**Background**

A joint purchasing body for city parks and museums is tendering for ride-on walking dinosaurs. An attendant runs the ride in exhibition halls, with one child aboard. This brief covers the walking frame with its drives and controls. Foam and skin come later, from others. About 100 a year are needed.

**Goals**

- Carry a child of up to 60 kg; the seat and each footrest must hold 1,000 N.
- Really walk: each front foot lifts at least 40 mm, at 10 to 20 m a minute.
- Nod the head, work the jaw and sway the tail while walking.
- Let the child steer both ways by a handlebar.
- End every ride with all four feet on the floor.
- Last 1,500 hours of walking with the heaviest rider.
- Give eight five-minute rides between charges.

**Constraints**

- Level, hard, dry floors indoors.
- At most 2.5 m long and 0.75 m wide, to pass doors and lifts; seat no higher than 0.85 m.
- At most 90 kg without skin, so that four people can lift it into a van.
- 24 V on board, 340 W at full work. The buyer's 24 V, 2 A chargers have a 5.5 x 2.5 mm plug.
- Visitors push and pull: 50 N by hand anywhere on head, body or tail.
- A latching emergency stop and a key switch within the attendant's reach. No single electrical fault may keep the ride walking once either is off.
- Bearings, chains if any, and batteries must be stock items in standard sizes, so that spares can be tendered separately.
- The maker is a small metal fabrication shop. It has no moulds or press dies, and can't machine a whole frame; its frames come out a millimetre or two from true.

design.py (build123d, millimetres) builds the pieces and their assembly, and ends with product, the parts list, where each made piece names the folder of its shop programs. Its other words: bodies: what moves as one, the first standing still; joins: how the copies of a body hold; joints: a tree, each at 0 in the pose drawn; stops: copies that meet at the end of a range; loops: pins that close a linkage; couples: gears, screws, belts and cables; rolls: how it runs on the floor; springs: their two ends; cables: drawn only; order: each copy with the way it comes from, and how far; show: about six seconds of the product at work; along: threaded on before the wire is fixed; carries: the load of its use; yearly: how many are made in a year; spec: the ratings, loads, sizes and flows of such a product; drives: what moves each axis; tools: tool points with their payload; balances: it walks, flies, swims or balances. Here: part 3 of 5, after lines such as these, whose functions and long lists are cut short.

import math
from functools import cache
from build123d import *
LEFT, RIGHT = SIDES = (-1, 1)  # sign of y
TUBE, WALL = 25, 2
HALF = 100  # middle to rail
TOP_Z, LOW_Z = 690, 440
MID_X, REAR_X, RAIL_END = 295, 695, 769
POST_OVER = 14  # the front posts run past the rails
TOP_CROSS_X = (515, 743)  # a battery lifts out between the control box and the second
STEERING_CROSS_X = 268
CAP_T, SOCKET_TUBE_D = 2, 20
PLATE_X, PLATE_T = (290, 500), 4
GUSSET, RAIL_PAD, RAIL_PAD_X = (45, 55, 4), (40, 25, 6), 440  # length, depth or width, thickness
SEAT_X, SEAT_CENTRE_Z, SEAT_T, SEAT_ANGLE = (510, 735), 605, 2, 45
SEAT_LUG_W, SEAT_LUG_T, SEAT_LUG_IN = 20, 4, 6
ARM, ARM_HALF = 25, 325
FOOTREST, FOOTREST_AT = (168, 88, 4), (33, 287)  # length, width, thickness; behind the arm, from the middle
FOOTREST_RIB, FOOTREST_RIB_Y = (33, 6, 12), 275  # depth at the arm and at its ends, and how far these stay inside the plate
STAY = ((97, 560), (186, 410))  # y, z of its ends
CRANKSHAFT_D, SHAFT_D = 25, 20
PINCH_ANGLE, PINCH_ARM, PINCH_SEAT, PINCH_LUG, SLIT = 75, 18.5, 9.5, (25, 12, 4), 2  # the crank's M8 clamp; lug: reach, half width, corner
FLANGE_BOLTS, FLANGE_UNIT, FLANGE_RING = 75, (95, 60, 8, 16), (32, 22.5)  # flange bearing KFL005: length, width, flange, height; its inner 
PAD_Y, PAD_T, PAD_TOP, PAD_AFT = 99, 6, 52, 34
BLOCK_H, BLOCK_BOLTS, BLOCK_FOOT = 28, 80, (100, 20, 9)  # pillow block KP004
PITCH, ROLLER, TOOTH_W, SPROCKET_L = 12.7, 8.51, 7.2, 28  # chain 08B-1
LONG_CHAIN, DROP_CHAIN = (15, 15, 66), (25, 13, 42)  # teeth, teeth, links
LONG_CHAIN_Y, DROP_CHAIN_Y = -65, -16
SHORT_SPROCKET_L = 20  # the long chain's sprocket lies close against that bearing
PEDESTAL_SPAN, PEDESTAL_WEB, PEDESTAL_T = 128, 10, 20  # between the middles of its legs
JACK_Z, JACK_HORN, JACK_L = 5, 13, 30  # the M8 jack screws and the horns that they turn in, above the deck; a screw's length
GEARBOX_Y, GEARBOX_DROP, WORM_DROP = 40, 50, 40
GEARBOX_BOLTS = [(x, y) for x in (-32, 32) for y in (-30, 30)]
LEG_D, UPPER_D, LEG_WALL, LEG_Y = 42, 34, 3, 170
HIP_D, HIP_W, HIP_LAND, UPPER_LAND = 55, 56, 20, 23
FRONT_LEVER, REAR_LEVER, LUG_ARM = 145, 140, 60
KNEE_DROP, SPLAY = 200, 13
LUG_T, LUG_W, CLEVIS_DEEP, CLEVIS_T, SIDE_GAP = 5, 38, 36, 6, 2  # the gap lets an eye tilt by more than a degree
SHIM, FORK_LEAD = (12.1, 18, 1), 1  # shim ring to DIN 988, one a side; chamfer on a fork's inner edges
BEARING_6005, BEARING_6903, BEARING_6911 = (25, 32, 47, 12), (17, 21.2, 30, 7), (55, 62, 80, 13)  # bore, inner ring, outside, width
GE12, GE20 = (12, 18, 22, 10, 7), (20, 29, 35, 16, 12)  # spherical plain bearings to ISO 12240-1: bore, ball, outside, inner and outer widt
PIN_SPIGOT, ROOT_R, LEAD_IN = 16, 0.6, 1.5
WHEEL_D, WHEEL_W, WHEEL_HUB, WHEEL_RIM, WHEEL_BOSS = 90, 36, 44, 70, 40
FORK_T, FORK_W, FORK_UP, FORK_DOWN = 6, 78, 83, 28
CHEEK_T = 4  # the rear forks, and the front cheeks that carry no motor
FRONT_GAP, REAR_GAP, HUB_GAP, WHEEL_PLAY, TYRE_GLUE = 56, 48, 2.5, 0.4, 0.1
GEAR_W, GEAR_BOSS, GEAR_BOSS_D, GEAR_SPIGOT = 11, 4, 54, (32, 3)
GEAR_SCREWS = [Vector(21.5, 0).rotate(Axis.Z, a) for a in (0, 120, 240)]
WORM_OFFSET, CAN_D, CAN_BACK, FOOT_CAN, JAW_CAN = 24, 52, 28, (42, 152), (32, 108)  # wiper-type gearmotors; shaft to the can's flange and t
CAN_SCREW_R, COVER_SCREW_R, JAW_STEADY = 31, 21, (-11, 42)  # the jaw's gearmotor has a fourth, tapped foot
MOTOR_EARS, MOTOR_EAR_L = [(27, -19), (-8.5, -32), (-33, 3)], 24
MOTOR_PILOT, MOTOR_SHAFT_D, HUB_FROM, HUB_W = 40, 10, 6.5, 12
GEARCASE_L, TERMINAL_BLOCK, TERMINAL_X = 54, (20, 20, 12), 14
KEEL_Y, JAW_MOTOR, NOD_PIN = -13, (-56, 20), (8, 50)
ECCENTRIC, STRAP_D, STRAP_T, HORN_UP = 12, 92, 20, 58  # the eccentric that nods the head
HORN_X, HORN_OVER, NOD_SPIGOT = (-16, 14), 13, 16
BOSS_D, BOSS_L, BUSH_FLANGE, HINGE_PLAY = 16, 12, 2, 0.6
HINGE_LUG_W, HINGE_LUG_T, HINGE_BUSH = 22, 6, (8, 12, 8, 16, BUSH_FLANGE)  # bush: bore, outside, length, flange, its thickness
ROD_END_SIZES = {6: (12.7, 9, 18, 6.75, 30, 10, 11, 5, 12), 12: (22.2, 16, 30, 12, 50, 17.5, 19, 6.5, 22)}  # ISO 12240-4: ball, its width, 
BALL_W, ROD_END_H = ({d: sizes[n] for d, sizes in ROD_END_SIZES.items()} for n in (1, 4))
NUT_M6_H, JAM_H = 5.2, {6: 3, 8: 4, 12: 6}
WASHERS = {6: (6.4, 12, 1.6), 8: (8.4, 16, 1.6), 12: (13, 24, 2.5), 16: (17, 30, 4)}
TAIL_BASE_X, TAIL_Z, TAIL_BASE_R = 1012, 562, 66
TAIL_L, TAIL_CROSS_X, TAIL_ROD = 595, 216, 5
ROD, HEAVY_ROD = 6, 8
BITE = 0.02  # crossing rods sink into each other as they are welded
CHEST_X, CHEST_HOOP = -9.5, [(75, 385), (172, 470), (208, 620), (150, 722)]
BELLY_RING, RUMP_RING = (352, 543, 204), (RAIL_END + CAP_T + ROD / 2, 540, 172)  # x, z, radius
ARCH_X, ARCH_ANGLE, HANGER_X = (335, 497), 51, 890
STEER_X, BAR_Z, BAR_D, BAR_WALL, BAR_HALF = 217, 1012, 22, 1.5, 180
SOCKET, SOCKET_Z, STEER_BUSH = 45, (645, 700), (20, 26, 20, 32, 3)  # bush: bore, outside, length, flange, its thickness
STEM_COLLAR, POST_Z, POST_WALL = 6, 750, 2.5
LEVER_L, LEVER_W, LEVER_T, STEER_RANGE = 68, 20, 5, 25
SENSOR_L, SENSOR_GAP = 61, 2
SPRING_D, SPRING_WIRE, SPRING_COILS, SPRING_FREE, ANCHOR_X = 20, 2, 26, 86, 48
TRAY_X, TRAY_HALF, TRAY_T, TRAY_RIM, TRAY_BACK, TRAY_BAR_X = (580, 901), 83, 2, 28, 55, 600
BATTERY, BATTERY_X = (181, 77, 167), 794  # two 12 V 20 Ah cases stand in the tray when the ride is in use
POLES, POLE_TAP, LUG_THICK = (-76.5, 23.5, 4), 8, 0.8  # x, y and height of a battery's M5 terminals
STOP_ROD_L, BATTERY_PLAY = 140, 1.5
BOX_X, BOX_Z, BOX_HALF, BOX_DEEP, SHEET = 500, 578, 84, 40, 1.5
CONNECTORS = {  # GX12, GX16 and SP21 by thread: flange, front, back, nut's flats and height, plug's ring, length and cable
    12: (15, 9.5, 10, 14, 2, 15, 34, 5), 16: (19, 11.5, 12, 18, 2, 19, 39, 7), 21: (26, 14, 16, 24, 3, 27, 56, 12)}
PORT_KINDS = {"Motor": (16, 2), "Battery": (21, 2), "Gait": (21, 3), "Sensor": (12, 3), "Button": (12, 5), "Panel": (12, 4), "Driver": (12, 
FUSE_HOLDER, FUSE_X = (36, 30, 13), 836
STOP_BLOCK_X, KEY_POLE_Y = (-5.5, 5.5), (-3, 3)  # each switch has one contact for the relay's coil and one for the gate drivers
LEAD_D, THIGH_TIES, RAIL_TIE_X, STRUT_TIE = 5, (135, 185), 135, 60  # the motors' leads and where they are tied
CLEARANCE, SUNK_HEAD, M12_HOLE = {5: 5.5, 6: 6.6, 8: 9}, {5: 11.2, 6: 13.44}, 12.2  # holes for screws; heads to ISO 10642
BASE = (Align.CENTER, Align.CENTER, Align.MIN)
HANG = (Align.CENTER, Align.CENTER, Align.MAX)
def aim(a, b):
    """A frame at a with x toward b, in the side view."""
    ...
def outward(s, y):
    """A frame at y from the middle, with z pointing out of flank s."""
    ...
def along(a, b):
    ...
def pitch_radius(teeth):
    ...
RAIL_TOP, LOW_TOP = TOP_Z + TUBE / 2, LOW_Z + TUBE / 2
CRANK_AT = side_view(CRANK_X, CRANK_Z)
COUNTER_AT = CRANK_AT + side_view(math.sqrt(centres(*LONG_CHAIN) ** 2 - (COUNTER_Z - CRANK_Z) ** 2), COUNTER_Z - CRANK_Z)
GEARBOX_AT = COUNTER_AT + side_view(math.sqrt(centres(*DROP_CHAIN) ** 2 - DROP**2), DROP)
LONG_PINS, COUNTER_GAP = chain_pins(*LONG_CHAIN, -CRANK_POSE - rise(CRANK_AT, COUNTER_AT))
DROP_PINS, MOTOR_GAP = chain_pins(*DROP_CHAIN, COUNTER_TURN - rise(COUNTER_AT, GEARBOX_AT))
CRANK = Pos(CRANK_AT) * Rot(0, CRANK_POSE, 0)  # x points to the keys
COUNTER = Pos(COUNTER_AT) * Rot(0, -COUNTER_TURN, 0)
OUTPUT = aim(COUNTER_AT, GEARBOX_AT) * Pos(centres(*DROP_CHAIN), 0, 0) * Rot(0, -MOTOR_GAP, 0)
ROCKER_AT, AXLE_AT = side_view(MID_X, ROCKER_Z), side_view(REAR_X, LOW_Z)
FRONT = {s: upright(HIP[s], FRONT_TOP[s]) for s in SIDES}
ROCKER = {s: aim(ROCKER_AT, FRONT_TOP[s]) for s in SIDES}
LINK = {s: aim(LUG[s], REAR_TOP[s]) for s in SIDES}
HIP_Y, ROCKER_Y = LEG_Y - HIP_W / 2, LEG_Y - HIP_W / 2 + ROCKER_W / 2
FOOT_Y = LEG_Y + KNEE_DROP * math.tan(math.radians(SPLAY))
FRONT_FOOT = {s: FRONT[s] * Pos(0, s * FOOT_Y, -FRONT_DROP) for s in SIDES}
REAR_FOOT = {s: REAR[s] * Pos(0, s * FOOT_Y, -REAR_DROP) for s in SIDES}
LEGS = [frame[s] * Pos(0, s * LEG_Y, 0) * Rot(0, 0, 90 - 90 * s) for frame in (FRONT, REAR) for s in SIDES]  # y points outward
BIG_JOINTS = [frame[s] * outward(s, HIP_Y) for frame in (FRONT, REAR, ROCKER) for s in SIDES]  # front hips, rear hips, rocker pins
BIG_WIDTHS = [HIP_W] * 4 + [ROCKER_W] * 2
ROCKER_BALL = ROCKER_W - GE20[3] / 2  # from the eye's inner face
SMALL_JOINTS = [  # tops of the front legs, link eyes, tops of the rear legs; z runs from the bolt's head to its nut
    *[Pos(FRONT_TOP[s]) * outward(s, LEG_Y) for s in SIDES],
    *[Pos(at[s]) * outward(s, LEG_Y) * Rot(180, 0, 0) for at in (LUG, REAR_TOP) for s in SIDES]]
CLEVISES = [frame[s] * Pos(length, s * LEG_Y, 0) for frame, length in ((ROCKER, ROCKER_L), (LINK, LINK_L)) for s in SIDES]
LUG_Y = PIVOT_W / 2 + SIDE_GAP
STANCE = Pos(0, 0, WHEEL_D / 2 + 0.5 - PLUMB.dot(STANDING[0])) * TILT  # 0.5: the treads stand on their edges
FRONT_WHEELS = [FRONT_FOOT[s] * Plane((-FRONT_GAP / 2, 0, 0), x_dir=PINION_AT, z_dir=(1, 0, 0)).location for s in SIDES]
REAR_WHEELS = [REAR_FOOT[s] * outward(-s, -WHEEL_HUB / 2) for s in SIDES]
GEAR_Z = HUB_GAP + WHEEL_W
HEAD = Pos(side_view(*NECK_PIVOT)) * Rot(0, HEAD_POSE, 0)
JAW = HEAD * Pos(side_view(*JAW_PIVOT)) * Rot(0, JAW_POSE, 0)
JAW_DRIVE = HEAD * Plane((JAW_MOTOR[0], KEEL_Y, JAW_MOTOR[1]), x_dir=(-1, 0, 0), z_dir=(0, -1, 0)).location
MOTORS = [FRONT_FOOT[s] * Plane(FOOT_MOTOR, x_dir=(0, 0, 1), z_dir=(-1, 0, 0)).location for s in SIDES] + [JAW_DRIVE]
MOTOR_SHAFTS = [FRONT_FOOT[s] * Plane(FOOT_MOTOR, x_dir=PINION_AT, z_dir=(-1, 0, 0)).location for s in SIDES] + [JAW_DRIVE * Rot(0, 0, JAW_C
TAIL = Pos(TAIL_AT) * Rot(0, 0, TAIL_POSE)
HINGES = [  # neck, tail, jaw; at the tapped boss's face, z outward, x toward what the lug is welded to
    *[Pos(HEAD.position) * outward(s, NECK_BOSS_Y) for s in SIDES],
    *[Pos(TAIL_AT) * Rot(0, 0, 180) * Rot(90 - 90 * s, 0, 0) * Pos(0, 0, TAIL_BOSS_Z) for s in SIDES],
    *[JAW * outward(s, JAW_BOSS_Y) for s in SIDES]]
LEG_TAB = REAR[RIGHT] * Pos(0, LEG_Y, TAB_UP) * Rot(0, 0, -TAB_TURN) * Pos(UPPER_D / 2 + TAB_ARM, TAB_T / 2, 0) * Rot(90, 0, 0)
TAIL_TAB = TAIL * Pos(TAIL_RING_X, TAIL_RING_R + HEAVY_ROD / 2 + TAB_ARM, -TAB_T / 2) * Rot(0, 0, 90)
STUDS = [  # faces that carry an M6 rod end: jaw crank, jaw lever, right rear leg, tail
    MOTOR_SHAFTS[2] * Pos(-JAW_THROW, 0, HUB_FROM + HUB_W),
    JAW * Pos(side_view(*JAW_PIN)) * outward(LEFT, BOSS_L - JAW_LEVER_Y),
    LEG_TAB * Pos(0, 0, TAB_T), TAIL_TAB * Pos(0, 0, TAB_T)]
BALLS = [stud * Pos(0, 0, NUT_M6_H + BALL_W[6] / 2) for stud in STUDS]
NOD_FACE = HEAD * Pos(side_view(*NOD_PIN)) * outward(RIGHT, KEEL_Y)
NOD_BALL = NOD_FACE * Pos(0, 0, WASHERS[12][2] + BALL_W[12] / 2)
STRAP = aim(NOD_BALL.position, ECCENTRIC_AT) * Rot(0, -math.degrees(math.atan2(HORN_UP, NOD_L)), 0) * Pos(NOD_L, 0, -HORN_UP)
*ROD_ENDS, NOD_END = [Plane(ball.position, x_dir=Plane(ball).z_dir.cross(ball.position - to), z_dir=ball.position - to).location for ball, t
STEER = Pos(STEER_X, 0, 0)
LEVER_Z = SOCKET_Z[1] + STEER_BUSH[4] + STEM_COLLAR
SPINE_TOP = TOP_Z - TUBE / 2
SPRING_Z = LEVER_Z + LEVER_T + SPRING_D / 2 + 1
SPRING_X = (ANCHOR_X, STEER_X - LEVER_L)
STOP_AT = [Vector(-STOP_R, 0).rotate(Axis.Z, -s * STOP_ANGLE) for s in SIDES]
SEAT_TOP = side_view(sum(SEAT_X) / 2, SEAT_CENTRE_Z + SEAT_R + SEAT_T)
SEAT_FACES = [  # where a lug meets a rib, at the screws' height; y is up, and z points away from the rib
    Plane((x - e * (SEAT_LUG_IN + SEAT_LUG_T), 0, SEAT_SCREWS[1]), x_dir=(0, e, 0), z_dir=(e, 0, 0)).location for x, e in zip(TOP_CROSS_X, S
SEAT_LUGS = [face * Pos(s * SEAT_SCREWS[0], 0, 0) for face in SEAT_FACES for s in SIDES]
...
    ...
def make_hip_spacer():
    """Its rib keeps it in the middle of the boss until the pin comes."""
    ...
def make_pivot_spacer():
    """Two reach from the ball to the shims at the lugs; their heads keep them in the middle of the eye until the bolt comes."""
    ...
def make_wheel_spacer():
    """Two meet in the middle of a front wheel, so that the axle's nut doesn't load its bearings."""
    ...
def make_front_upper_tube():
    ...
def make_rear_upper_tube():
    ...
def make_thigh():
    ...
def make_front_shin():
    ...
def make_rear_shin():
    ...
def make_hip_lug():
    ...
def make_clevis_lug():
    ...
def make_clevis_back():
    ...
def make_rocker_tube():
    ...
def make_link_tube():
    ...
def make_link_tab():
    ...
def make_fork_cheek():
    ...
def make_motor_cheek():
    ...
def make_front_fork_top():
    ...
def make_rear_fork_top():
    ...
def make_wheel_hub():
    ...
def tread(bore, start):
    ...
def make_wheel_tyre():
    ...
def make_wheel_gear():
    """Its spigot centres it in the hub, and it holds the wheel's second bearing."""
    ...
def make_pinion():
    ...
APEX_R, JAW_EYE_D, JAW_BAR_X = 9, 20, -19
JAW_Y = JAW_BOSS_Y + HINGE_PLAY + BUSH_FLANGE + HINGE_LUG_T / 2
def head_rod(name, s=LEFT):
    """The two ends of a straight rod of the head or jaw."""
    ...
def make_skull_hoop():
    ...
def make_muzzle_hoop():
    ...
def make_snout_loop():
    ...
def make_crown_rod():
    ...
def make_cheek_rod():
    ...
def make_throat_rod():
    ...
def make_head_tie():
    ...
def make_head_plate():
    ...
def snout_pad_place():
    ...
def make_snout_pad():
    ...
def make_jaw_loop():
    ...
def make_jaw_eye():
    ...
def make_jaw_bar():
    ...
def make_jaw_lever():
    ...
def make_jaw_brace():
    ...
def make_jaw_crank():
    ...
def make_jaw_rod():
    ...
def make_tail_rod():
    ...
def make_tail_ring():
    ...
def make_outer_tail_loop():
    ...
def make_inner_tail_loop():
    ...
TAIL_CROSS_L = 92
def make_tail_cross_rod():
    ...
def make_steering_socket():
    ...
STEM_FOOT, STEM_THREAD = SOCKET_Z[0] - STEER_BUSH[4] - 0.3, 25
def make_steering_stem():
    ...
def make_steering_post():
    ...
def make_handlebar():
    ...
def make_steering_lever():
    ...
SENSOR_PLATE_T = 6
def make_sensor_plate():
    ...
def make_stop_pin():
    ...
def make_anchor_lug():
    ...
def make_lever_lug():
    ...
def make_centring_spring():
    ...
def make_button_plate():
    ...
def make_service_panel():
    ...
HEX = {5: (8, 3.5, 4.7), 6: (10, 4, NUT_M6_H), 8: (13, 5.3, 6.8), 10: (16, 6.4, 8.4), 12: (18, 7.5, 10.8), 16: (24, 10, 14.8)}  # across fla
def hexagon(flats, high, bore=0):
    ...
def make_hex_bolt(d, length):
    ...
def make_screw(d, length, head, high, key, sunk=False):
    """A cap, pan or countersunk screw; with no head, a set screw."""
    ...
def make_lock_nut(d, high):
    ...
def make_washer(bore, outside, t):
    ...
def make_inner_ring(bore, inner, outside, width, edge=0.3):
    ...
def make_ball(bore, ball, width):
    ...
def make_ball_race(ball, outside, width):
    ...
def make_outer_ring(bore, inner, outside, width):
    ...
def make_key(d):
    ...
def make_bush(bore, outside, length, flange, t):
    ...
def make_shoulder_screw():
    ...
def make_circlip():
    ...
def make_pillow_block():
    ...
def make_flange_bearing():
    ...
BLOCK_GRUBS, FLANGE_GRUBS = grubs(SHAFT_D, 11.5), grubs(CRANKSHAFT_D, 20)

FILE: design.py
GRUB_SCREWS = [ring_ * grub for rings, screws in ((FLANGE_BEARINGS, FLANGE_GRUBS), (BLOCK_RINGS, BLOCK_GRUBS)) for ring_ in rings for grub in screws]


def insert_ring(shaft, outside, length, start, screws):
    with BuildPart() as inner:
        add(turned([(outside, length)], [(shaft, length)], start=start, edge=0.4))
        with Locations([grub * Pos(0, 0, -1) for grub in screws]):
            Cylinder(2.5, 6, align=BASE, mode=Mode.SUBTRACT)
    return inner.part


def make_pillow_block_ring():
    return insert_ring(SHAFT_D, 27, 21, -6, BLOCK_GRUBS)


def make_flange_bearing_ring():
    return insert_ring(CRANKSHAFT_D, *FLANGE_RING, 1, FLANGE_GRUBS)


def sprocket_screw(bore=SHAFT_D, length=SPROCKET_L):
    return Pos(0, bore / 2, length / 2) * Rot(-90, 0, 0)


SET_SCREWS = [SPROCKETS[0] * sprocket_screw(CRANKSHAFT_D), SPROCKETS[1] * sprocket_screw(length=SHORT_SPROCKET_L), *(place * sprocket_screw() for place in SPROCKETS[2:]),
              ECCENTRIC_PLACE * ECCENTRIC_SCREW, PARK_CAM_PLACE * PARK_SCREW]


def make_sprocket(count, hub, bore=SHAFT_D, length=SPROCKET_L):
    p, seat = pitch_radius(count), 0.505 * ROLLER
    tip, t = p + 0.3 * ROLLER, math.radians(70 - 45 / count)
    end = Vector(p - seat * math.cos(t), seat * math.sin(t))
    far = end + Vector(math.sin(t), math.cos(t)).rotate(Axis.Z, 10) * 6.5
    with BuildPart() as sprocket:
        with BuildSketch(Plane.XZ):
            Polygon((0, -TOOTH_W / 2), (tip - 6, -TOOTH_W / 2), (tip, 1.6 - TOOTH_W / 2), (tip, TOOTH_W / 2 - 1.6), (tip - 6, TOOTH_W / 2), (hub / 2, TOOTH_W / 2),
                    (hub / 2, length - TOOTH_W / 2), (0, length - TOOTH_W / 2), align=None)
        revolve(axis=Axis.Z)
        with BuildSketch(mode=Mode.PRIVATE) as gap:
            with BuildLine():
                ThreePointArc(end, (p - seat, 0), (end.X, -end.Y))
                Polyline((end.X, -end.Y), (far.X, -far.Y), (tip + 3, 0), far, end)
            make_face()
        with BuildSketch():
            with PolarLocations(0, count):
                add(gap.sketch)
            add(bore_with_keyway(bore))
        extrude(amount=TOOTH_W / 2, both=True, mode=Mode.SUBTRACT)
        extrude(bore_with_keyway(bore), amount=length, mode=Mode.SUBTRACT)
        with Locations(sprocket_screw(bore, length) * Pos(0, 0, -1)):
            Cylinder(3, hub, align=BASE, mode=Mode.SUBTRACT)
    return sprocket.part


def make_chain(pins):
    links = [Location((p + q) / 2, (0, 0, math.degrees(math.atan2(q.Y - p.Y, q.X - p.X)))) for p, q in zip(pins, pins[1:] + pins[:1])]
    with BuildPart() as chain:
        for places, inside in ((links[::2], 3.9), (links[1::2], 5.7)):
            with BuildSketch([Plane.XY.offset(z) for z in (inside, -inside - 1.6)]):
                with Locations(places):
                    SlotCenterToCenter(PITCH, 11.4)
            extrude(amount=1.6)
        for d, length in ((ROLLER - 0.5, 7.8), (4.45, 17)):
            with BuildSketch(Plane.XY.offset(-length / 2)):
                with Locations(pins):
                    Circle(d / 2)
            extrude(amount=length)
    return chain.part


def make_gait_gearbox():
    with BuildPart() as box:
        with BuildSketch(Plane.XZ):
            with Locations((4, (GEARBOX_DROP - WORM_DROP - 32) / 2)):
                RectangleRounded(88, GEARBOX_DROP + WORM_DROP + 32, 8)
        extrude(amount=37, both=True)
        with Locations(Rot(90, 0, 0)):
            Cylinder(30, 80)
            Hole(SHAFT_D / 2 + 2.55)
        with Locations([(x, y, GEARBOX_DROP) for x, y in GEARBOX_BOLTS]):
            Hole(3, 12)
    return box.part


def make_gait_motor():
    length = 94
    with BuildPart() as motor:
        add(turned([(90, 12), (88, length - 26), (90, 14)], edge=1.5))
        with Locations((0, 0, length)):
            Cone(30, 10, 4, align=BASE)
            Cylinder(9, 14, align=BASE)
        with BuildSketch(Plane.XZ, mode=Mode.PRIVATE) as rib:
            Polygon((8, length - 1), (43, length - 1), (43, length + 4), (8, length + 12), align=None)
        for k in range(20):
            add(extrude(Plane.XZ * rib.sketch_local, amount=1.2, both=True, mode=Mode.PRIVATE), rotation=(0, 0, 18 * k))  # cooling ribs
    return motor.part


OUTPUT_KEY = GEARBOX_Y - DROP_CHAIN_Y + HUB_MID


def make_gait_shaft():
    shoulder = GEARBOX_Y - DROP_CHAIN_Y - TOOTH_W / 2
    return keyed(turned([(SHAFT_D + 5, 40 + shoulder), (SHAFT_D - 0.02, SPROCKET_L)], start=-40), [(SHAFT_D, OUTPUT_KEY, 0)])


def gearmotor(flange, end):
    worm = Location((0, WORM_OFFSET, -CAN_BACK), (0, 90, 0))
    with BuildPart() as motor:
        with Locations((0, 0, -GEARCASE_L)):
            add(turned([(52, 2), (56, 7), (53, 2), (56, GEARCASE_L - 19), (46, 5), (MOTOR_PILOT, 3)], edge=0.8))  # cover, its seam, and the case
            with PolarLocations(COVER_SCREW_R, 4, 45):
                add(turned([(6, 3)], start=-2))  # the heads of the cover's screws
        with Locations(MOTOR_EARS):
            Cylinder(5.5, MOTOR_EAR_L, align=HANG)
        with Locations(worm):
            add(turned([(20, flange + 14), (40, 10), (CAN_D + 2, 6), (CAN_D, end - flange - 10), (CAN_D - 8, 4), (28, 6)], start=-24, edge=1.5))  # worm, brushes, flange, can and its end bearing
        with BuildSketch(Plane(worm).offset(flange)):
            SlotCenterToCenter(2 * CAN_SCREW_R, 9, rotation=135)
        extrude(amount=6)
        with Locations(worm * Pos(0, 0, flange + 6)), PolarLocations(CAN_SCREW_R, 2, 135):
            add(turned([(7, 4)], start=-1))  # the heads of the can's screws
        with Locations([(*ear, 0) for ear in MOTOR_EARS]):
            Hole(CLEARANCE[5] / 2)
        with Locations((0, 0, -MOTOR_EAR_L)), Locations(MOTOR_EARS):
            Cylinder(5, 20, align=HANG, mode=Mode.SUBTRACT)
        with Locations((0, 0, 3)):
            Hole(6.05, 33)
    return motor.part


def make_foot_gearmotor():
    return gearmotor(*FOOT_CAN)


STEADY_TAP = 14


def make_jaw_gearmotor():
    x, y = JAW_STEADY
    with BuildPart() as motor:
        add(gearmotor(*JAW_CAN))
        with BuildSketch():
            with Locations((x, y - 6)):
                SlotCenterToCenter(12, 11, rotation=90)
        extrude(amount=-CAN_BACK)
        with Locations(JAW_STEADY):
            Hole(2.5, STEADY_TAP)  # M5
    return motor.part


def make_terminal_block():
    with BuildPart() as block:
        with Locations((TERMINAL_X, 0, -GEARCASE_L)):
            Box(*TERMINAL_BLOCK, align=HANG)
        fillet(block.edges().filter_by(Axis.Z), 2)
    return block.part


MOTOR_KEY = HUB_FROM + HUB_W / 2


def make_gearmotor_shaft():
    return keyed(turned([(12, 30 + HUB_FROM), (9.98, HUB_W), (9.6, 1.1), (9.98, 1.4)], start=-30, edge=0.3), [(MOTOR_SHAFT_D, MOTOR_KEY, 0)])


def make_wheel_centre():
    rim = (WHEEL_HUB - WHEEL_W) / 2
    with BuildPart() as centre:
        add(turned([(WHEEL_BOSS, rim - 0.5), (WHEEL_RIM, WHEEL_W), (WHEEL_BOSS, rim - 0.5)], [(32, 10), (28, WHEEL_HUB - 21), (32, 10)], start=0.5, edge=0.3))
        with BuildSketch(Plane.XY.offset(rim)):
            Circle(WHEEL_RIM / 2 - 4)
            Circle(WHEEL_BOSS / 2, mode=Mode.SUBTRACT)
        extrude(amount=18, mode=Mode.SUBTRACT)
    return centre.part


def make_wheel_tread():
    return tread(WHEEL_RIM, (WHEEL_HUB - WHEEL_W) / 2)


def make_wheel_bearings():
    end = (REAR_GAP - WHEEL_HUB) / 2 - SHIM[2]
    return turned([(18, 0.8 + end), (31.95, 9.65), (18, WHEEL_HUB - 20.9), (31.95, 9.65), (18, 0.8 + end)], [(12, WHEEL_HUB + 2 * end)], start=-end, edge=0.2)


def make_rod_end(d):
    ball, _, eye, width, high, neck, flats, hexagon_l, tap = ROD_END_SIZES[d]
    with BuildPart() as body:
        Cylinder(eye / 2, width, rotation=(90, 0, 0))
        with Locations((0, 0, -high)):
            Cylinder(neck / 2, high - math.sqrt(eye**2 - neck**2) / 2 - 0.2, align=BASE)
            add(hexagon(flats, hexagon_l))
            Cylinder(d / 2, tap, align=BASE, mode=Mode.SUBTRACT)
        Sphere(ball / 2 + 0.03, mode=Mode.SUBTRACT)
    return body.part


def make_rod_end_ball(d):
    return make_ball(d, *ROD_END_SIZES[d][:2])


def make_battery():
    with BuildPart() as battery:
        Box(*BATTERY, align=BASE)
        fillet(battery.edges().filter_by(Axis.Z), 3)
        with Locations([(POLES[0], s * POLES[1], BATTERY[2]) for s in SIDES]):
            Box(12, 12, POLES[2], align=BASE)
            with Locations((0, 0, POLES[2])):
                Hole(2.5, POLE_TAP)
    return battery.part


WEBBING_W, WEBBING_T, WEBBING_LAP = 25, 1.2, 140


def make_battery_strap():
    top = TRAY_T + BATTERY[2]
    half = [(TRAY_HALF, 0), (TRAY_HALF, TRAY_RIM), (BATTERY[1], top)]
    with BuildPart() as strap:
        with BuildSketch(Plane.YZ):
            with BuildSketch(mode=Mode.PRIVATE) as bundle:
                Polygon(*half, *((-y, z) for y, z in half[::-1]), align=None)
                fillet(bundle.vertices().group_by(Axis.Y)[0], 2 * TRAY_T)
            offset(bundle.sketch, WEBBING_T)
            add(bundle.sketch, mode=Mode.SUBTRACT)
        extrude(amount=WEBBING_W / 2, both=True)
        with Locations((0, 0, top + WEBBING_T)):
            Box(WEBBING_W, WEBBING_LAP, WEBBING_T, align=BASE)
    return strap.part


def make_fuse_link():
    """An in-line holder with its cap on; its two leads leave toward -x."""
    with BuildPart() as holder:
        Box(*FUSE_HOLDER, align=BASE)
        fillet(holder.edges().filter_by(Axis.X), 3)
    return holder.part


LUG_BARREL = 3


def make_ring_lug():
    with BuildPart() as lug:
        with BuildSketch():
            Circle(4.75)
            Rectangle(8, 4, align=(Align.MAX, Align.CENTER))
            Circle(2.65, mode=Mode.SUBTRACT)
        extrude(amount=LUG_THICK)
        with BuildSketch(Plane.YZ.offset(-7.3)):
            with Locations((0, LUG_BARREL)):
                Circle(3.3)
                Circle(2.2, mode=Mode.SUBTRACT)
        extrude(amount=-13)
    return lug.part


def tie_outline(member_d, grow):
    """Round a member and the 5 mm cable that lies beside it, on +x."""
    big, small, apart = member_d / 2 + grow, LEAD_D / 2 + grow, (member_d + LEAD_D) / 2
    side = math.degrees(math.acos((big - small) / apart))
    a, b = ([Vector(x, 0) + Vector(r, 0).rotate(Axis.Z, s * side) for s in SIDES] for x, r in ((0, big), (apart, small)))
    with BuildSketch() as outline:
        with BuildLine():
            ThreePointArc(a[0], (-big, 0), a[1])
            Line(a[1], b[1])
            ThreePointArc(b[1], (apart + small, 0), b[0])
            Line(b[0], a[0])
        make_face()
    return outline.sketch


def make_cable_tie(member_d):
    with BuildPart() as tie:
        extrude(tie_outline(member_d, 1.3), amount=2.4, both=True)
        with Locations((member_d / 2 + LEAD_D + 0.5, 0)):
            Box(5.6, 6, 7.9, align=(Align.MIN, Align.CENTER, Align.CENTER))
        extrude(tie_outline(member_d, 0), amount=4, both=True, mode=Mode.SUBTRACT)
    return tie.part


PLUG_CORE, PLUG_RIB, PLUG_SQUEEZE = 16, 2, 0.8


def make_bar_plug():
    rib = (BAR_D - 2 * BAR_WALL + PLUG_SQUEEZE, PLUG_RIB)
    return turned([rib, (PLUG_CORE, PLUG_RIB)] * 3 + [rib], start=-7 * PLUG_RIB)


def make_sensor():
    return turned([(7, 5), (12, 50), (10.5, 6)], start=-SENSOR_L)


def make_button_body():
    with BuildPart() as body:
        add(turned([(10, 6), (12, 12), (14, 1.5)], start=-18, edge=0.3))
        with Locations((0, 0, 1.5)):
            Hole(4.55, 4)
        with Locations([(s * 2.5, 0, -18) for s in SIDES]):
            Box(0.6, 2.8, 5, align=HANG)
    return body.part


def make_button_cap():
    return turned([(9, 6)], start=-2.5)


def make_key_switch():
    with BuildPart() as switch:
        add(turned([(16, 8), (19, 14), (22, 3)], start=-22))
        with Locations((0, 0, 3)):
            Box(8, 2, 6, mode=Mode.SUBTRACT)
        with Locations([(s * 4, y, -22) for s in SIDES for y in KEY_POLE_Y]):
            Box(0.6, 2.8, 5, align=HANG)
    return switch.part


def make_charging_socket():
    with BuildPart() as socket:
        add(turned([(12, 14), (13.8, 2)], start=-14))
        with Locations((0, 0, 2)):
            Hole(3.15, 10)
        with Locations((0, 0, -8)):
            Cylinder(1.2, 9, align=BASE)
        with Locations((0, 0, -14)), GridLocations(0, 4, 1, 3):
            Box(2.2, 0.4, 4.5, align=HANG)
    return socket.part


def make_stop_body():
    with BuildPart() as body:
        add(turned([(22, 13), (29.5, 11)], start=-13, edge=0.8))
        with Locations((0, 0, 11)):
            Hole(9.15, 6)
    return body.part


def make_stop_head():
    with BuildPart() as head:
        with Locations((0, 0, 20)):
            Cylinder(20, 19, align=BASE)
        fillet(head.edges().group_by(Axis.Z)[-1], 9.5)
        with Locations((0, 0, 10)):
            Cylinder(9, 10, align=BASE)
    return head.part


def make_stop_contacts():
    with BuildPart() as block:
        with Locations((0, 0, -13)):
            Box(29.5, 29.5, 6, align=HANG)
        with Locations([(x, 0, -19) for x in STOP_BLOCK_X]):
            Box(10, 38, 28, align=HANG)
    return block.part


def make_panel_socket(kind):
    d = PORT_KINDS[kind][0]
    flange, front, back = CONNECTORS[d][:3]
    with BuildPart() as socket:
        add(turned([(d - 3, back - 2), (flange, 2), (d, front)], start=-back, edge=0.4))
        with Locations((0, 0, 1)):
            Cylinder(0.4 * d, front, align=BASE, mode=Mode.SUBTRACT)
            with Locations((0, 0.4 * d, 0)):
                Box(2.2, 1.2, front, align=BASE, mode=Mode.SUBTRACT)  # takes the plug's key
    return socket.part


PLUG_RING_Z = 5


def make_cable_plug(kind):
    d = PORT_KINDS[kind][0]
    _, front, _, _, _, ring_d, length, lead = CONNECTORS[d]
    with BuildPart() as plug:
        add(turned([(ring_d, front + 3 - PLUG_RING_Z), (ring_d - 2, length - front - 10), (lead + 4, 8)], start=PLUG_RING_Z))
        Cylinder(d / 2, front, align=BASE, mode=Mode.SUBTRACT)
        with Locations((0, 0, 1.2)):
            Cylinder(0.4 * d - 0.15, front, align=BASE)
            with Locations((0, 0.4 * d - 0.2, 0)):
                Box(1.8, 1.2, front, align=BASE)
        with Locations((0, 0, length + 1)):
            Hole(lead / 2, 12)
    return plug.part


# ---------------------------------------------------------------- assembly

if __name__ == "__main__":
    ALONG_X = Rot(0, 90, 0)  # z to +x, x down
    ACROSS = Rot(-90, 0, 0)  # z to +y
    FLIP = Rot(180, 0, 0)
    PIVOT_GRIP = LUG_Y + LUG_T
    AXLES = [FRONT_FOOT[s] * ALONG_X for s in SIDES] + [REAR_FOOT[s] * outward(-s, 0) for s in SIDES]
    BOLTED = list(zip(SMALL_JOINTS + AXLES, [PIVOT_GRIP] * 6 + [FRONT_GAP / 2 + FORK_T] * 2 + [REAR_GAP / 2 + CHEEK_T] * 2))
    FORK_FACES = [joint * end * Pos(0, 0, -half) for joint, half in zip(SMALL_JOINTS + AXLES, [LUG_Y] * 6 + [FRONT_GAP / 2] * 2 + [REAR_GAP / 2] * 2) for end in (Location(), FLIP)]
    PAD_HOLES = [unit * Pos(s * FLANGE_BOLTS / 2, 0, 0) for unit in FLANGE_BEARINGS for s in SIDES]
    BLOCK_HOLES = [block * Pos(s * BLOCK_BOLTS / 2, 0, 0) for block in PILLOW_BLOCKS for s in SIDES]
    UNDER_PEDESTAL = [hole * FLIP * Pos(0, 0, PEDESTAL_WEB) for hole in BLOCK_HOLES]
    M8_SEATS = [hole * Pos(0, 0, FLANGE_UNIT[2]) for hole in PAD_HOLES] + [hole * Pos(0, 0, BLOCK_FOOT[2]) for hole in BLOCK_HOLES]
    M12_SEATS = [joint * Pos(0, 0, grip) for joint, grip in BOLTED] + [STRAP * Pos(HORN_X[1], 0, HORN_UP) * ALONG_X, NOD_BALL * Pos(0, 0, BALL_W[12] / 2)]
    GEARBOX = Pos(GEARBOX_AT) * Pos(0, GEARBOX_Y, 0)

    HIP_BEARINGS = [joint * Pos(0, 0, z) for joint in BIG_JOINTS[:4] for z in (0, HIP_W - BEARING_6005[3])]
    ROCKER_BEARINGS = [joint * Pos(0, 0, ROCKER_BALL) for joint in BIG_JOINTS[4:]]
    WHEEL_BEARINGS = [wheel * Pos(0, 0, z) for wheel in FRONT_WHEELS for z in (HUB_GAP, FRONT_GAP - HUB_GAP - BEARING_6903[3])]
    BIG_NUTS = [joint * Pos(0, 0, width) for joint, width in zip(BIG_JOINTS, BIG_WIDTHS)] + [STEER * Pos(0, 0, STEM_FOOT) * FLIP]
    FACING_X = Plane.YZ.location
    M5_SEATS = [BOX * Pos(*at, SHEET) for at in BOX_HOLES] + [terminal * Pos(0, 0, LUG_THICK) for terminal in TERMINALS]
    ROD_STARTS = [end * Pos(0, 0, -ROD_BACK[6]) * FLIP for end in ROD_ENDS]
    STOP_PLACE, KEY_PLACE, JACK_PLACE = panel_parts()

    def ports(*kinds):
        return [place for kind, place in PORTS if kind in kinds]

    def socket_nuts(*kinds):
        return [place * Pos(0, 0, SHEET) for place in ports(*kinds)]

    def many(make, places, *sizes):
        piece = make(*sizes)
        return [STANCE * place * piece for place in places]

    assembly = Compound(children=[
        *many(make_top_rail, [Pos(0, s * HALF, TOP_Z) * ALONG_X * Rot(0, 0, 90 + 90 * s) for s in SIDES]),  # Top rail
        *many(make_low_rail, [Pos(0, s * HALF, LOW_Z) * ALONG_X * Rot(0, 0, 90 + 90 * s) for s in SIDES]),  # Low rail
        *many(make_front_post, [Pos(0, s * HALF, LOW_Z) for s in SIDES]),  # Front post
        *many(make_middle_post, [Pos(MID_X, s * HALF, LOW_Z) for s in SIDES]),  # Middle post
        *many(make_rear_post, [Pos(REAR_X, s * HALF, LOW_Z) for s in SIDES]),  # Rear post
        *many(make_front_cross_tube, [Pos(0, 0, z) * ACROSS * Rot(0, 0, -90) for z in (TOP_Z, LOW_Z)]),  # Front cross tube
        *many(make_cross_tube, [Pos(x, 0, TOP_Z) * ACROSS for x in TOP_CROSS_X] + [Pos(PEDESTAL_X + s * PEDESTAL_SPAN / 2, 0, LOW_Z) * ACROSS for s in SIDES]
              + [Pos(STEERING_CROSS_X, 0, TOP_Z) * ACROSS]),  # Cross tube
        *many(make_socket_tube, [Pos(STEER_X, 0, TOP_Z) * outward(s, 0) for s in SIDES]),  # Socket tube
        *many(make_tube_cap, [Pos(0, s * HALF, z) for z in (TOP_Z + POST_OVER, LOW_Z - POST_OVER - CAP_T) for s in SIDES] + [Pos(RAIL_END, s * HALF, TOP_Z) * ALONG_X for s in SIDES]),  # Tube cap
        STANCE * Pos(AXLE_AT) * ACROSS * make_rear_axle(),  # Rear axle-1
        *many(make_axle_gusset, [Pos(AXLE_AT) * outward(LEFT, -s * HALF) for s in SIDES]),  # Axle gusset
        *many(make_rail_pad, [Pos(RAIL_PAD_X, s * HALF, LOW_Z - TUBE / 2) for s in SIDES]),  # Rail pad
        *many(make_rocker_pin, [Pos(ROCKER_AT) * outward(s, HALF + TUBE / 2) for s in SIDES]),  # Rocker pin
        STANCE * Pos(-TUBE / 4, 0, SPINE_TOP - ARM / 2) * ALONG_X * make_spine(),  # Spine-1
        STANCE * STEER * Pos(0, 0, SOCKET_Z[0]) * make_steering_socket(),  # Steering socket-1
        STANCE * STEER * Pos(0, 0, SPINE_TOP) * make_sensor_plate(),  # Sensor plate-1
        *many(make_stop_pin, [STEER * Pos(at) * Pos(0, 0, SPINE_TOP + SENSOR_PLATE_T) for at in STOP_AT]),  # Stop pin
        STANCE * Pos(ANCHOR_X, 0, SPINE_TOP) * Rot(90, 0, 0) * make_anchor_lug(),  # Anchor lug-1
        STANCE * Pos(0, 0, RAIL_TOP) * make_motor_plate(),  # Motor plate-1
        *many(make_bearing_pad, [Pos(CRANK_AT) * outward(LEFT, y) for y in (PAD_Y, -PAD_Y - PAD_T)]),  # Bearing pad
        STANCE * PARK_TAB * make_park_tab(),  # Park tab-1
        *many(make_pedestal, [deck * Rot(90, 0, 0) for deck in PEDESTALS]),  # Pedestal
        STANCE * Pos(MID_X, -ARM_HALF, LOW_Z - TUBE / 2 - ARM / 2) * ACROSS * make_footrest_arm(),  # Footrest arm-1
        *many(make_footrest, [Pos(MID_X + FOOTREST_AT[0], s * FOOTREST_AT[1], LOW_Z - TUBE / 2) for s in SIDES]),  # Footrest
        *many(make_footrest_rib, [Pos(MID_X, s * FOOTREST_RIB_Y, LOW_Z - TUBE / 2) * Rot(90, 0, 0) for s in SIDES]),  # Footrest rib
        *many(make_footrest_stay, [along(*((MID_X + e * (ARM + HEAVY_ROD - BITE) / 2, s * y, z) for y, z in STAY)) for s in SIDES for e in SIDES]),  # Footrest stay
        STANCE * Pos(SEAT_TOP.X, 0, SEAT_CENTRE_Z) * Rot(-SEAT_ANGLE, 0, 0) * make_seat(),  # Seat-1
        *many(make_seat_rib, SEAT_FACES),  # Seat rib
        *many(make_seat_lug, SEAT_LUGS),  # Seat lug
        *many(make_screw, [lug * Pos(0, 0, SEAT_LUG_T) for lug in SEAT_LUGS], 6, 10, 10, 6, 5),  # Seat screw
        STANCE * Pos(TRAY_BAR_X, 0, LOW_TOP) * make_tray_bar(),  # Tray bar-1
        STANCE * TRAY * make_battery_tray(),  # Battery tray-1
        *many(make_battery_stop, [Pos(BATTERY_X + s * ((BATTERY[0] + HEAVY_ROD) / 2 + BATTERY_PLAY), -STOP_ROD_L / 2, BATTERY_Z + HEAVY_ROD / 2) * ACROSS for s in SIDES]),  # Battery stop
        *many(make_box_strap, [Pos(BOX_X - BOX_STRAP[2] / 2, s * BOX_STRAP_Y, BOX_STRAP_Z) * Rot(0, 0, 90 - 90 * s) * FACING_X for s in SIDES]),  # Box strap
        STANCE * make_neck_hoop(),  # Neck hoop-1
        STANCE * make_chest_hoop(),  # Chest hoop-1
        *many(make_belly_hoop, [Location(), Pos(2 * BELLY_RING[0], 0, 0) * Rot(0, 0, 180)]),  # Belly hoop
        STANCE * make_rump_ring(),  # Rump ring-1
        *many(make_back_arch, [Pos(x - ARCH_X[0], 0, 0) for x in ARCH_X]),  # Back arch
        STANCE * make_tray_hanger(),  # Tray hanger-1
        STANCE * make_tail_base_ring(),  # Tail base ring-1
        STANCE * make_left_shoulder_rod(),  # Left shoulder rod-1
        STANCE * make_right_shoulder_rod(),  # Right shoulder rod-1
        STANCE * make_left_flank_rod(),  # Left flank rod-1
        STANCE * make_right_flank_rod(),  # Right flank rod-1
        STANCE * make_left_belly_rod(),  # Left belly rod-1
        STANCE * make_right_belly_rod(),  # Right belly rod-1
        STANCE * make_back_rod(),  # Back rod-1
        STANCE * along(*strut("withers")) * make_withers_rod(),  # Withers rod-1
        STANCE * along(*strut("back")) * make_back_tie(),  # Back tie-1
        STANCE * along(*strut("croup")) * make_croup_rod(),  # Croup rod-1
        STANCE * along(CROSS_ROD[0] @ 0, CROSS_ROD[0] @ 1) * make_cross_rod(),  # Cross rod-1
        *many(make_arch_prop, [along(*strut("prop", s)) for s in SIDES]),  # Arch prop
        STANCE * along(*strut("rump")) * make_rump_tie(),  # Rump tie-1
        STANCE * panel_place() * FLIP * make_service_panel(),  # Service panel-1
        *many(make_neck_side_strut, [along(*strut("neck side", s)) for s in SIDES]),  # Neck side strut
        *many(make_neck_strut, [along(*strut(name)) for name in ("neck top", "neck bottom")]),  # Neck strut
        STANCE * along(*strut("tail top")) * make_upper_tail_strut(),  # Upper tail strut-1
        STANCE * Pos(TRAY_X[1], 0, TAIL_Z - TAIL_BASE_R) * ALONG_X * make_lower_tail_strut(),  # Lower tail strut-1
        *many(make_short_ring_tie, [along(*strut("ring top", s)) for s in SIDES]),  # Short ring tie
        *many(make_long_ring_tie, [along(*strut("ring bottom", s)) for s in SIDES]),  # Long ring tie
        *many(make_long_chest_tie, [along(*((CHEST_X - ROD + BITE, *end) for end in tie)) for tie in CHEST_TIES[:2]]),  # Long chest tie
        *many(make_short_chest_tie, [along(*((CHEST_X - ROD + BITE, *end) for end in tie)) for tie in CHEST_TIES[2:]]),  # Short chest tie
        *many(make_hinge_lug, [hinge * Pos(0, 0, HINGE_PLAY + BUSH_FLANGE) for hinge in HINGES[:4]]),  # Hinge lug

        STANCE * GEARBOX * make_gait_gearbox(),  # Gait gearbox-1
        STANCE * GEARBOX * Pos(-40, 0, -WORM_DROP) * Rot(0, -90, 0) * make_gait_motor(),  # Gait motor-1
        STANCE * OUTPUT * outward(LEFT, -GEARBOX_Y) * make_gait_shaft(),  # Gait shaft-1
        *many(make_washer, [GEARBOX * Pos(x, y, GEARBOX_DROP + PLATE_T) for x, y in GEARBOX_BOLTS], *WASHERS[6]),  # Washer M6
        *many(make_hex_bolt, [GEARBOX * Pos(x, y, GEARBOX_DROP + PLATE_T + WASHERS[6][2]) for x, y in GEARBOX_BOLTS], 6, 16),  # Gearbox bolt
        *many(make_flange_bearing, FLANGE_BEARINGS),  # Flange bearing
        *many(make_flange_bearing_ring, FLANGE_BEARINGS),  # Flange bearing ring
        *many(make_pillow_block, PILLOW_BLOCKS),  # Pillow block
        *many(make_pillow_block_ring, BLOCK_RINGS),  # Pillow block ring
        *many(make_screw, [place * Pos(0, 0, 5) for place in GRUB_SCREWS], 5, 5, 0, 0, 2.5),  # Grub screw
        *many(make_washer, M8_SEATS + UNDER_PEDESTAL, *WASHERS[8]),  # Washer M8
        *many(make_hex_bolt, [hole * FLIP * Pos(0, 0, PAD_T) for hole in PAD_HOLES], 8, 30),  # Pad bolt
        *many(make_hex_bolt, [seat * Pos(0, 0, WASHERS[8][2]) for seat in UNDER_PEDESTAL], 8, 35),  # Pedestal bolt
        *many(make_lock_nut, [seat * Pos(0, 0, WASHERS[8][2]) for seat in M8_SEATS], 8, 9.2),  # Lock nut M8
        *many(make_hex_bolt, [block * Pos(s * (BLOCK_FOOT[0] / 2 + JACK_L), 0, JACK_Z) * Rot(0, 90 * s, 0) for block in PILLOW_BLOCKS for s in SIDES], 8, JACK_L),  # Jack screw
        *many(hexagon, [deck * Pos(s * PEDESTAL_L / 2, 0, JACK_Z) * Rot(0, 90 * s, 0) for deck in PEDESTALS for s in SIDES], HEX[8][0], JAM_H[8], 8),  # Jam nut M8
        STANCE * CRANK * ACROSS * make_crankshaft(),  # Crankshaft-1
        STANCE * COUNTER * ACROSS * make_countershaft(),  # Countershaft-1
        *many(make_key, [CRANK * ACROSS * key_place(*key) for key in CRANKSHAFT_KEYS], CRANKSHAFT_D),  # Crank key
        *many(make_key, [COUNTER * ACROSS * key_place(*key) for key in COUNTERSHAFT_KEYS] + [OUTPUT * outward(LEFT, -GEARBOX_Y) * key_place(SHAFT_D, OUTPUT_KEY)], SHAFT_D),  # Shaft key
        STANCE * SPROCKETS[0] * make_sprocket(LONG_CHAIN[0], 45, CRANKSHAFT_D),  # Crank sprocket-1
        STANCE * SPROCKETS[1] * make_sprocket(LONG_CHAIN[1], 45, length=SHORT_SPROCKET_L),  # Sprocket-1
        STANCE * SPROCKETS[2] * make_sprocket(DROP_CHAIN[0], 45),  # Large sprocket-1
        STANCE * SPROCKETS[3] * make_sprocket(DROP_CHAIN[1], 37),  # Motor sprocket-1
        *many(make_screw, [place * Pos(0, 0, 8) for place in SET_SCREWS], 6, 8, 0, 0, 3),  # Set screw
        STANCE * aim(CRANK_AT, COUNTER_AT) * outward(LEFT, -LONG_CHAIN_Y) * make_chain(LONG_PINS),  # Long chain-1
        STANCE * aim(COUNTER_AT, GEARBOX_AT) * outward(LEFT, -DROP_CHAIN_Y) * make_chain(DROP_PINS),  # Drop chain-1
        *many(make_crank, CRANK_FACES),  # Crank
        *many(make_screw, [face * PINCH * Pos(0, 0, PINCH_SEAT) for face in CRANK_FACES], 8, 20, 13, 8, 6),  # Pinch screw
        STANCE * PARK_CAM_PLACE * make_park_cam(),  # Park cam-1
        STANCE * PARK_SENSOR * make_sensor(),  # Park sensor-1
        STANCE * ECCENTRIC_PLACE * make_eccentric(),  # Eccentric-1
        STANCE * ECCENTRIC_PLACE * make_inner_ring(*BEARING_6911),  # Eccentric inner ring-1
        STANCE * ECCENTRIC_PLACE * make_outer_ring(*BEARING_6911),  # Eccentric outer ring-1
        STANCE * STRAP * outward(LEFT, 0) * make_eccentric_strap(),  # Eccentric strap-1
        STANCE * NOD_END * Pos(0, 0, -ROD_BACK[12]) * FLIP * make_nod_rod(),  # Nod rod-1
        STANCE * NOD_END * Pos(0, 0, -ROD_END_H[12] - JAM_H[12]) * hexagon(HEX[12][0], JAM_H[12], 12),  # Jam nut M12-1
        STANCE * NOD_END * make_rod_end(12),  # Nod rod end-1
        STANCE * NOD_BALL * make_rod_end_ball(12),  # Nod rod end ball-1
        STANCE * NOD_FACE * FLIP * Pos(0, 0, FORK_T) * make_hex_bolt(12, 50),  # Nod bolt-1

        *many(make_hip_boss, BIG_JOINTS[:4]),  # Hip boss
        *many(make_front_upper_tube, LEGS[:2]),  # Front upper tube
        *many(make_rear_upper_tube, LEGS[2:]),  # Rear upper tube
        *many(make_top_boss, SMALL_JOINTS[:2]),  # Top boss
        *many(make_top_block, [leg * Pos(0, 0, REAR_LEVER) * Rot(90, 0, 0) for leg in LEGS[2:]]),  # Top block
        *many(make_thigh, [leg * Rot(SPLAY, 0, 0) for leg in LEGS]),  # Thigh
        *many(make_front_shin, [leg * Pos(0, FOOT_Y - LEG_Y, -KNEE_DROP) for leg in LEGS[:2]]),  # Front shin
        *many(make_rear_shin, [leg * Pos(0, FOOT_Y - LEG_Y, -KNEE_DROP) for leg in LEGS[2:]]),  # Rear shin
        *many(make_hip_lug, [FRONT[s] * Pos(LUG_ARM, s * LEG_Y + e * (LUG_Y + LUG_T / 2), 0) * ACROSS for s in SIDES for e in SIDES]),  # Hip lug
        *many(make_front_fork_top, [FRONT_FOOT[s] * Pos(0, 0, FORK_UP) for s in SIDES]),  # Front fork top
        *many(make_rear_fork_top, [REAR_FOOT[s] * Pos(0, 0, FORK_UP) * Rot(0, 0, 90) for s in SIDES]),  # Rear fork top
        *many(make_fork_cheek, [FRONT_FOOT[s] * Rot(0, 0, 180) * Pos(FRONT_GAP / 2, 0, 0) * FACING_X for s in SIDES]
              + [REAR_FOOT[s] * Rot(0, 0, 90 * e) * Pos(REAR_GAP / 2, 0, 0) * FACING_X for s in SIDES for e in SIDES]),  # Fork cheek
        *many(make_motor_cheek, [FRONT_FOOT[s] * Pos(FRONT_GAP / 2, 0, 0) * FACING_X for s in SIDES]),  # Motor cheek
        *many(make_link_tab, [LEG_TAB, TAIL_TAB]),  # Link tab
        *many(make_rocker_eye, BIG_JOINTS[4:]),  # Rocker eye
        *many(make_rocker_tube, [ROCKER[s] * Pos(0, s * ROCKER_Y, 0) * ALONG_X for s in SIDES]),  # Rocker tube
        *many(make_link_eye, SMALL_JOINTS[2:4]),  # Link eye
        *many(make_link_tube, [LINK[s] * Pos(0, s * LEG_Y, 0) * ALONG_X for s in SIDES]),  # Link tube
        *many(make_clevis_back, [clevis * Pos(-CLEVIS_DEEP - CLEVIS_T, 0, 0) * ALONG_X for clevis in CLEVISES]),  # Clevis back
        *many(make_clevis_lug, [clevis * Pos(0, e * (LUG_Y + LUG_T / 2), 0) * ACROSS for clevis in CLEVISES for e in SIDES]),  # Clevis lug
        *many(make_inner_ring, HIP_BEARINGS, *BEARING_6005, ROOT_R),  # Hip inner ring
        *many(make_outer_ring, HIP_BEARINGS, *BEARING_6005),  # Hip outer ring
        *many(make_hip_spacer, [joint * Pos(0, 0, BEARING_6005[3]) for joint in BIG_JOINTS[:4]]),  # Hip spacer
        *many(make_ball, ROCKER_BEARINGS, *GE20[:2], GE20[3]),  # Rocker inner ring
        *many(make_ball_race, ROCKER_BEARINGS, *GE20[1:3], GE20[4]),  # Rocker outer ring
        *many(make_washer, BIG_NUTS, *WASHERS[16]),  # Washer M16
        *many(make_lock_nut, [place * Pos(0, 0, WASHERS[16][2]) for place in BIG_NUTS], 16, 19.6),  # Lock nut M16
        *many(make_ball, SMALL_JOINTS, *GE12[:2], GE12[3]),  # Pivot inner ring
        *many(make_ball_race, SMALL_JOINTS, *GE12[1:3], GE12[4]),  # Pivot outer ring
        *many(make_pivot_spacer, [joint * end * Pos(0, 0, GE12[3] / 2) for joint in SMALL_JOINTS for end in (FLIP, Location())]),  # Pivot spacer
        *many(make_washer, FORK_FACES, *SHIM),  # Shim
        *many(make_hex_bolt, [joint * FLIP * Pos(0, 0, grip) for joint, grip in BOLTED[:6] + BOLTED[8:]], 12, 80),  # Pivot bolt
        *many(make_hex_bolt, [axle * FLIP * Pos(0, 0, FRONT_GAP / 2 + CHEEK_T) for axle in AXLES[:2]], 12, 90),  # Front axle bolt
        *many(make_washer, M12_SEATS + [NOD_FACE], *WASHERS[12]),  # Washer M12
        *many(make_lock_nut, [seat * Pos(0, 0, WASHERS[12][2]) for seat in M12_SEATS], 12, 14.4),  # Lock nut M12
        *many(make_wheel_centre, REAR_WHEELS),  # Wheel centre
        *many(make_wheel_tread, REAR_WHEELS),  # Wheel tread
        *many(make_wheel_bearings, REAR_WHEELS),  # Wheel bearings
        *many(make_wheel_hub, FRONT_WHEELS),  # Wheel hub
        *many(make_wheel_tyre, FRONT_WHEELS),  # Wheel tyre
        *many(make_inner_ring, WHEEL_BEARINGS, *BEARING_6903),  # Wheel inner ring
        *many(make_outer_ring, WHEEL_BEARINGS, *BEARING_6903),  # Wheel outer ring
        *many(make_wheel_spacer, [wheel * Pos(0, 0, FRONT_GAP / 2) * end for wheel in FRONT_WHEELS for end in (FLIP, Location())]),  # Wheel spacer
        *many(make_wheel_gear, [wheel * Pos(0, 0, GEAR_Z) for wheel in FRONT_WHEELS]),  # Wheel gear
        *many(make_screw, [wheel * Pos(at) * Pos(0, 0, GEAR_Z + GEAR_BOSS + GEAR_W) for wheel in FRONT_WHEELS for at in GEAR_SCREWS], 5, 25, SUNK_HEAD[5], 0, 3, True),  # Gear screw
        *many(make_foot_gearmotor, MOTORS[:2]),  # Foot gearmotor
        *many(make_gearmotor_shaft, MOTOR_SHAFTS[:2]),  # Foot motor shaft
        *many(make_terminal_block, MOTORS[:2]),  # Foot terminal block
        STANCE * MOTORS[2] * make_jaw_gearmotor(),  # Jaw gearmotor-1
        STANCE * MOTOR_SHAFTS[2] * make_gearmotor_shaft(),  # Jaw motor shaft-1
        STANCE * MOTORS[2] * make_terminal_block(),  # Jaw terminal block-1
        *many(make_key, [shaft * key_place(MOTOR_SHAFT_D, MOTOR_KEY) for shaft in MOTOR_SHAFTS], MOTOR_SHAFT_D),  # Motor key
        *many(make_circlip, [shaft * Pos(0, 0, HUB_FROM + HUB_W + 0.05) for shaft in MOTOR_SHAFTS]),  # Circlip
        *many(make_pinion, [shaft * Pos(0, 0, HUB_FROM) for shaft in MOTOR_SHAFTS[:2]]),  # Pinion
        *many(make_screw, [motor * Pos(*ear, -MOTOR_EAR_L) * FLIP for motor in MOTORS for ear in MOTOR_EARS], 5, 30, 8.5, 5, 4),  # Motor screw
        STANCE * JAW_DRIVE * Pos(*JAW_STEADY, FORK_T) * make_screw(5, 16, 9.5, 3.7, 2.5),  # Head plate screw-1

        STANCE * HEAD * make_skull_hoop(),  # Skull hoop-1
        STANCE * HEAD * make_muzzle_hoop(),  # Muzzle hoop-1
        STANCE * HEAD * make_snout_loop(),  # Snout loop-1
        STANCE * HEAD * along(*head_rod("crown")) * make_crown_rod(),  # Crown rod-1

        *many(make_cheek_rod, [HEAD * along(*head_rod("cheek", s)) for s in SIDES]),  # Cheek rod
        *many(make_throat_rod, [HEAD * along(*head_rod("throat", s)) for s in SIDES]),  # Throat rod
        STANCE * HEAD * outward(LEFT, -KEEL_Y) * make_head_plate(),  # Head plate-1
        STANCE * HEAD * along(*head_rod("tie")) * make_head_tie(),  # Head tie-1
        STANCE * HEAD * snout_pad_place() * make_snout_pad(),  # Snout pad-1
        *many(make_pivot_boss, HINGES + STUDS[1:2]),  # Pivot boss
        *many(make_bush, [hinge * Pos(0, 0, HINGE_PLAY + BUSH_FLANGE) * FLIP for hinge in HINGES], *HINGE_BUSH),  # Hinge bush
        *many(make_shoulder_screw, HINGES),  # Shoulder screw
        STANCE * JAW * make_jaw_loop(),  # Jaw loop-1
        *many(make_jaw_eye, [hinge * Pos(0, 0, HINGE_PLAY + BUSH_FLANGE) for hinge in HINGES[4:]]),  # Jaw eye
        STANCE * JAW * Pos(JAW_BAR_X, -JAW_Y - ROD / 2, ROD - BITE) * ACROSS * make_jaw_bar(),  # Jaw bar-1
        STANCE * JAW * along(*head_rod("lever")) * make_jaw_lever(),  # Jaw lever-1
        STANCE * JAW * along(*head_rod("brace")) * make_jaw_brace(),  # Jaw brace-1
        STANCE * MOTOR_SHAFTS[2] * Pos(0, 0, HUB_FROM) * make_jaw_crank(),  # Jaw crank-1
        STANCE * ROD_STARTS[0] * make_jaw_rod(),  # Jaw rod-1
        STANCE * ROD_STARTS[2] * make_tail_rod(),  # Tail rod-1
        *many(make_rod_end, ROD_ENDS, 6),  # Rod end
        *many(make_rod_end_ball, BALLS, 6),  # Rod end ball
        *many(hexagon, [end * Pos(0, 0, -ROD_END_H[6] - JAM_H[6]) for end in ROD_ENDS], HEX[6][0], JAM_H[6], 6),  # Jam nut M6
        *many(hexagon, STUDS, HEX[6][0], NUT_M6_H, 6),  # Stud nut
        *many(make_screw, [ball * Pos(0, 0, BALL_W[6] / 2) for ball in BALLS], 6, 20, 10, 6, 5),  # Stud screw
        STANCE * TAIL * make_tail_ring(),  # Tail ring-1
        STANCE * TAIL * Rot(90, 0, 0) * make_outer_tail_loop(),  # Outer tail loop-1
        STANCE * TAIL * make_inner_tail_loop(),  # Inner tail loop-1
        *many(make_tail_cross_rod, [TAIL * Pos(TAIL_CROSS_X, TAIL_ROD - BITE, -TAIL_CROSS_L / 2), TAIL * Pos(TAIL_CROSS_X + TAIL_ROD - BITE, -TAIL_CROSS_L / 2, TAIL_ROD - BITE) * ACROSS]),  # Tail cross rod

        *many(make_bush, [STEER * Pos(0, 0, SOCKET_Z[1]), STEER * Pos(0, 0, SOCKET_Z[0]) * FLIP], *STEER_BUSH),  # Steering bush
        STANCE * STEER * Pos(0, 0, LEVER_Z) * make_steering_stem(),  # Steering stem-1
        STANCE * STEER * Pos(0, 0, LEVER_Z) * make_steering_lever(),  # Steering lever-1
        STANCE * STEER * Pos(-LEVER_L, 0, LEVER_Z + LEVER_T) * Rot(90, 180, 0) * make_lever_lug(),  # Lever lug-1
        STANCE * STEER * Pos(0, 0, POST_Z) * make_steering_post(),  # Steering post-1
        STANCE * STEER * Pos(0, 0, BAR_Z) * ACROSS * make_handlebar(),  # Handlebar-1
        *many(make_bar_plug, [STEER * Pos(0, 0, BAR_Z) * outward(s, BAR_HALF) for s in SIDES]),  # Bar plug
        STANCE * STEER * Pos(0, 0, BAR_Z - BAR_D / 2) * make_button_plate(),  # Button plate-1
        STANCE * Pos(SPRING_X[0], 0, SPRING_Z) * FACING_X * make_centring_spring(),  # Centring spring-1
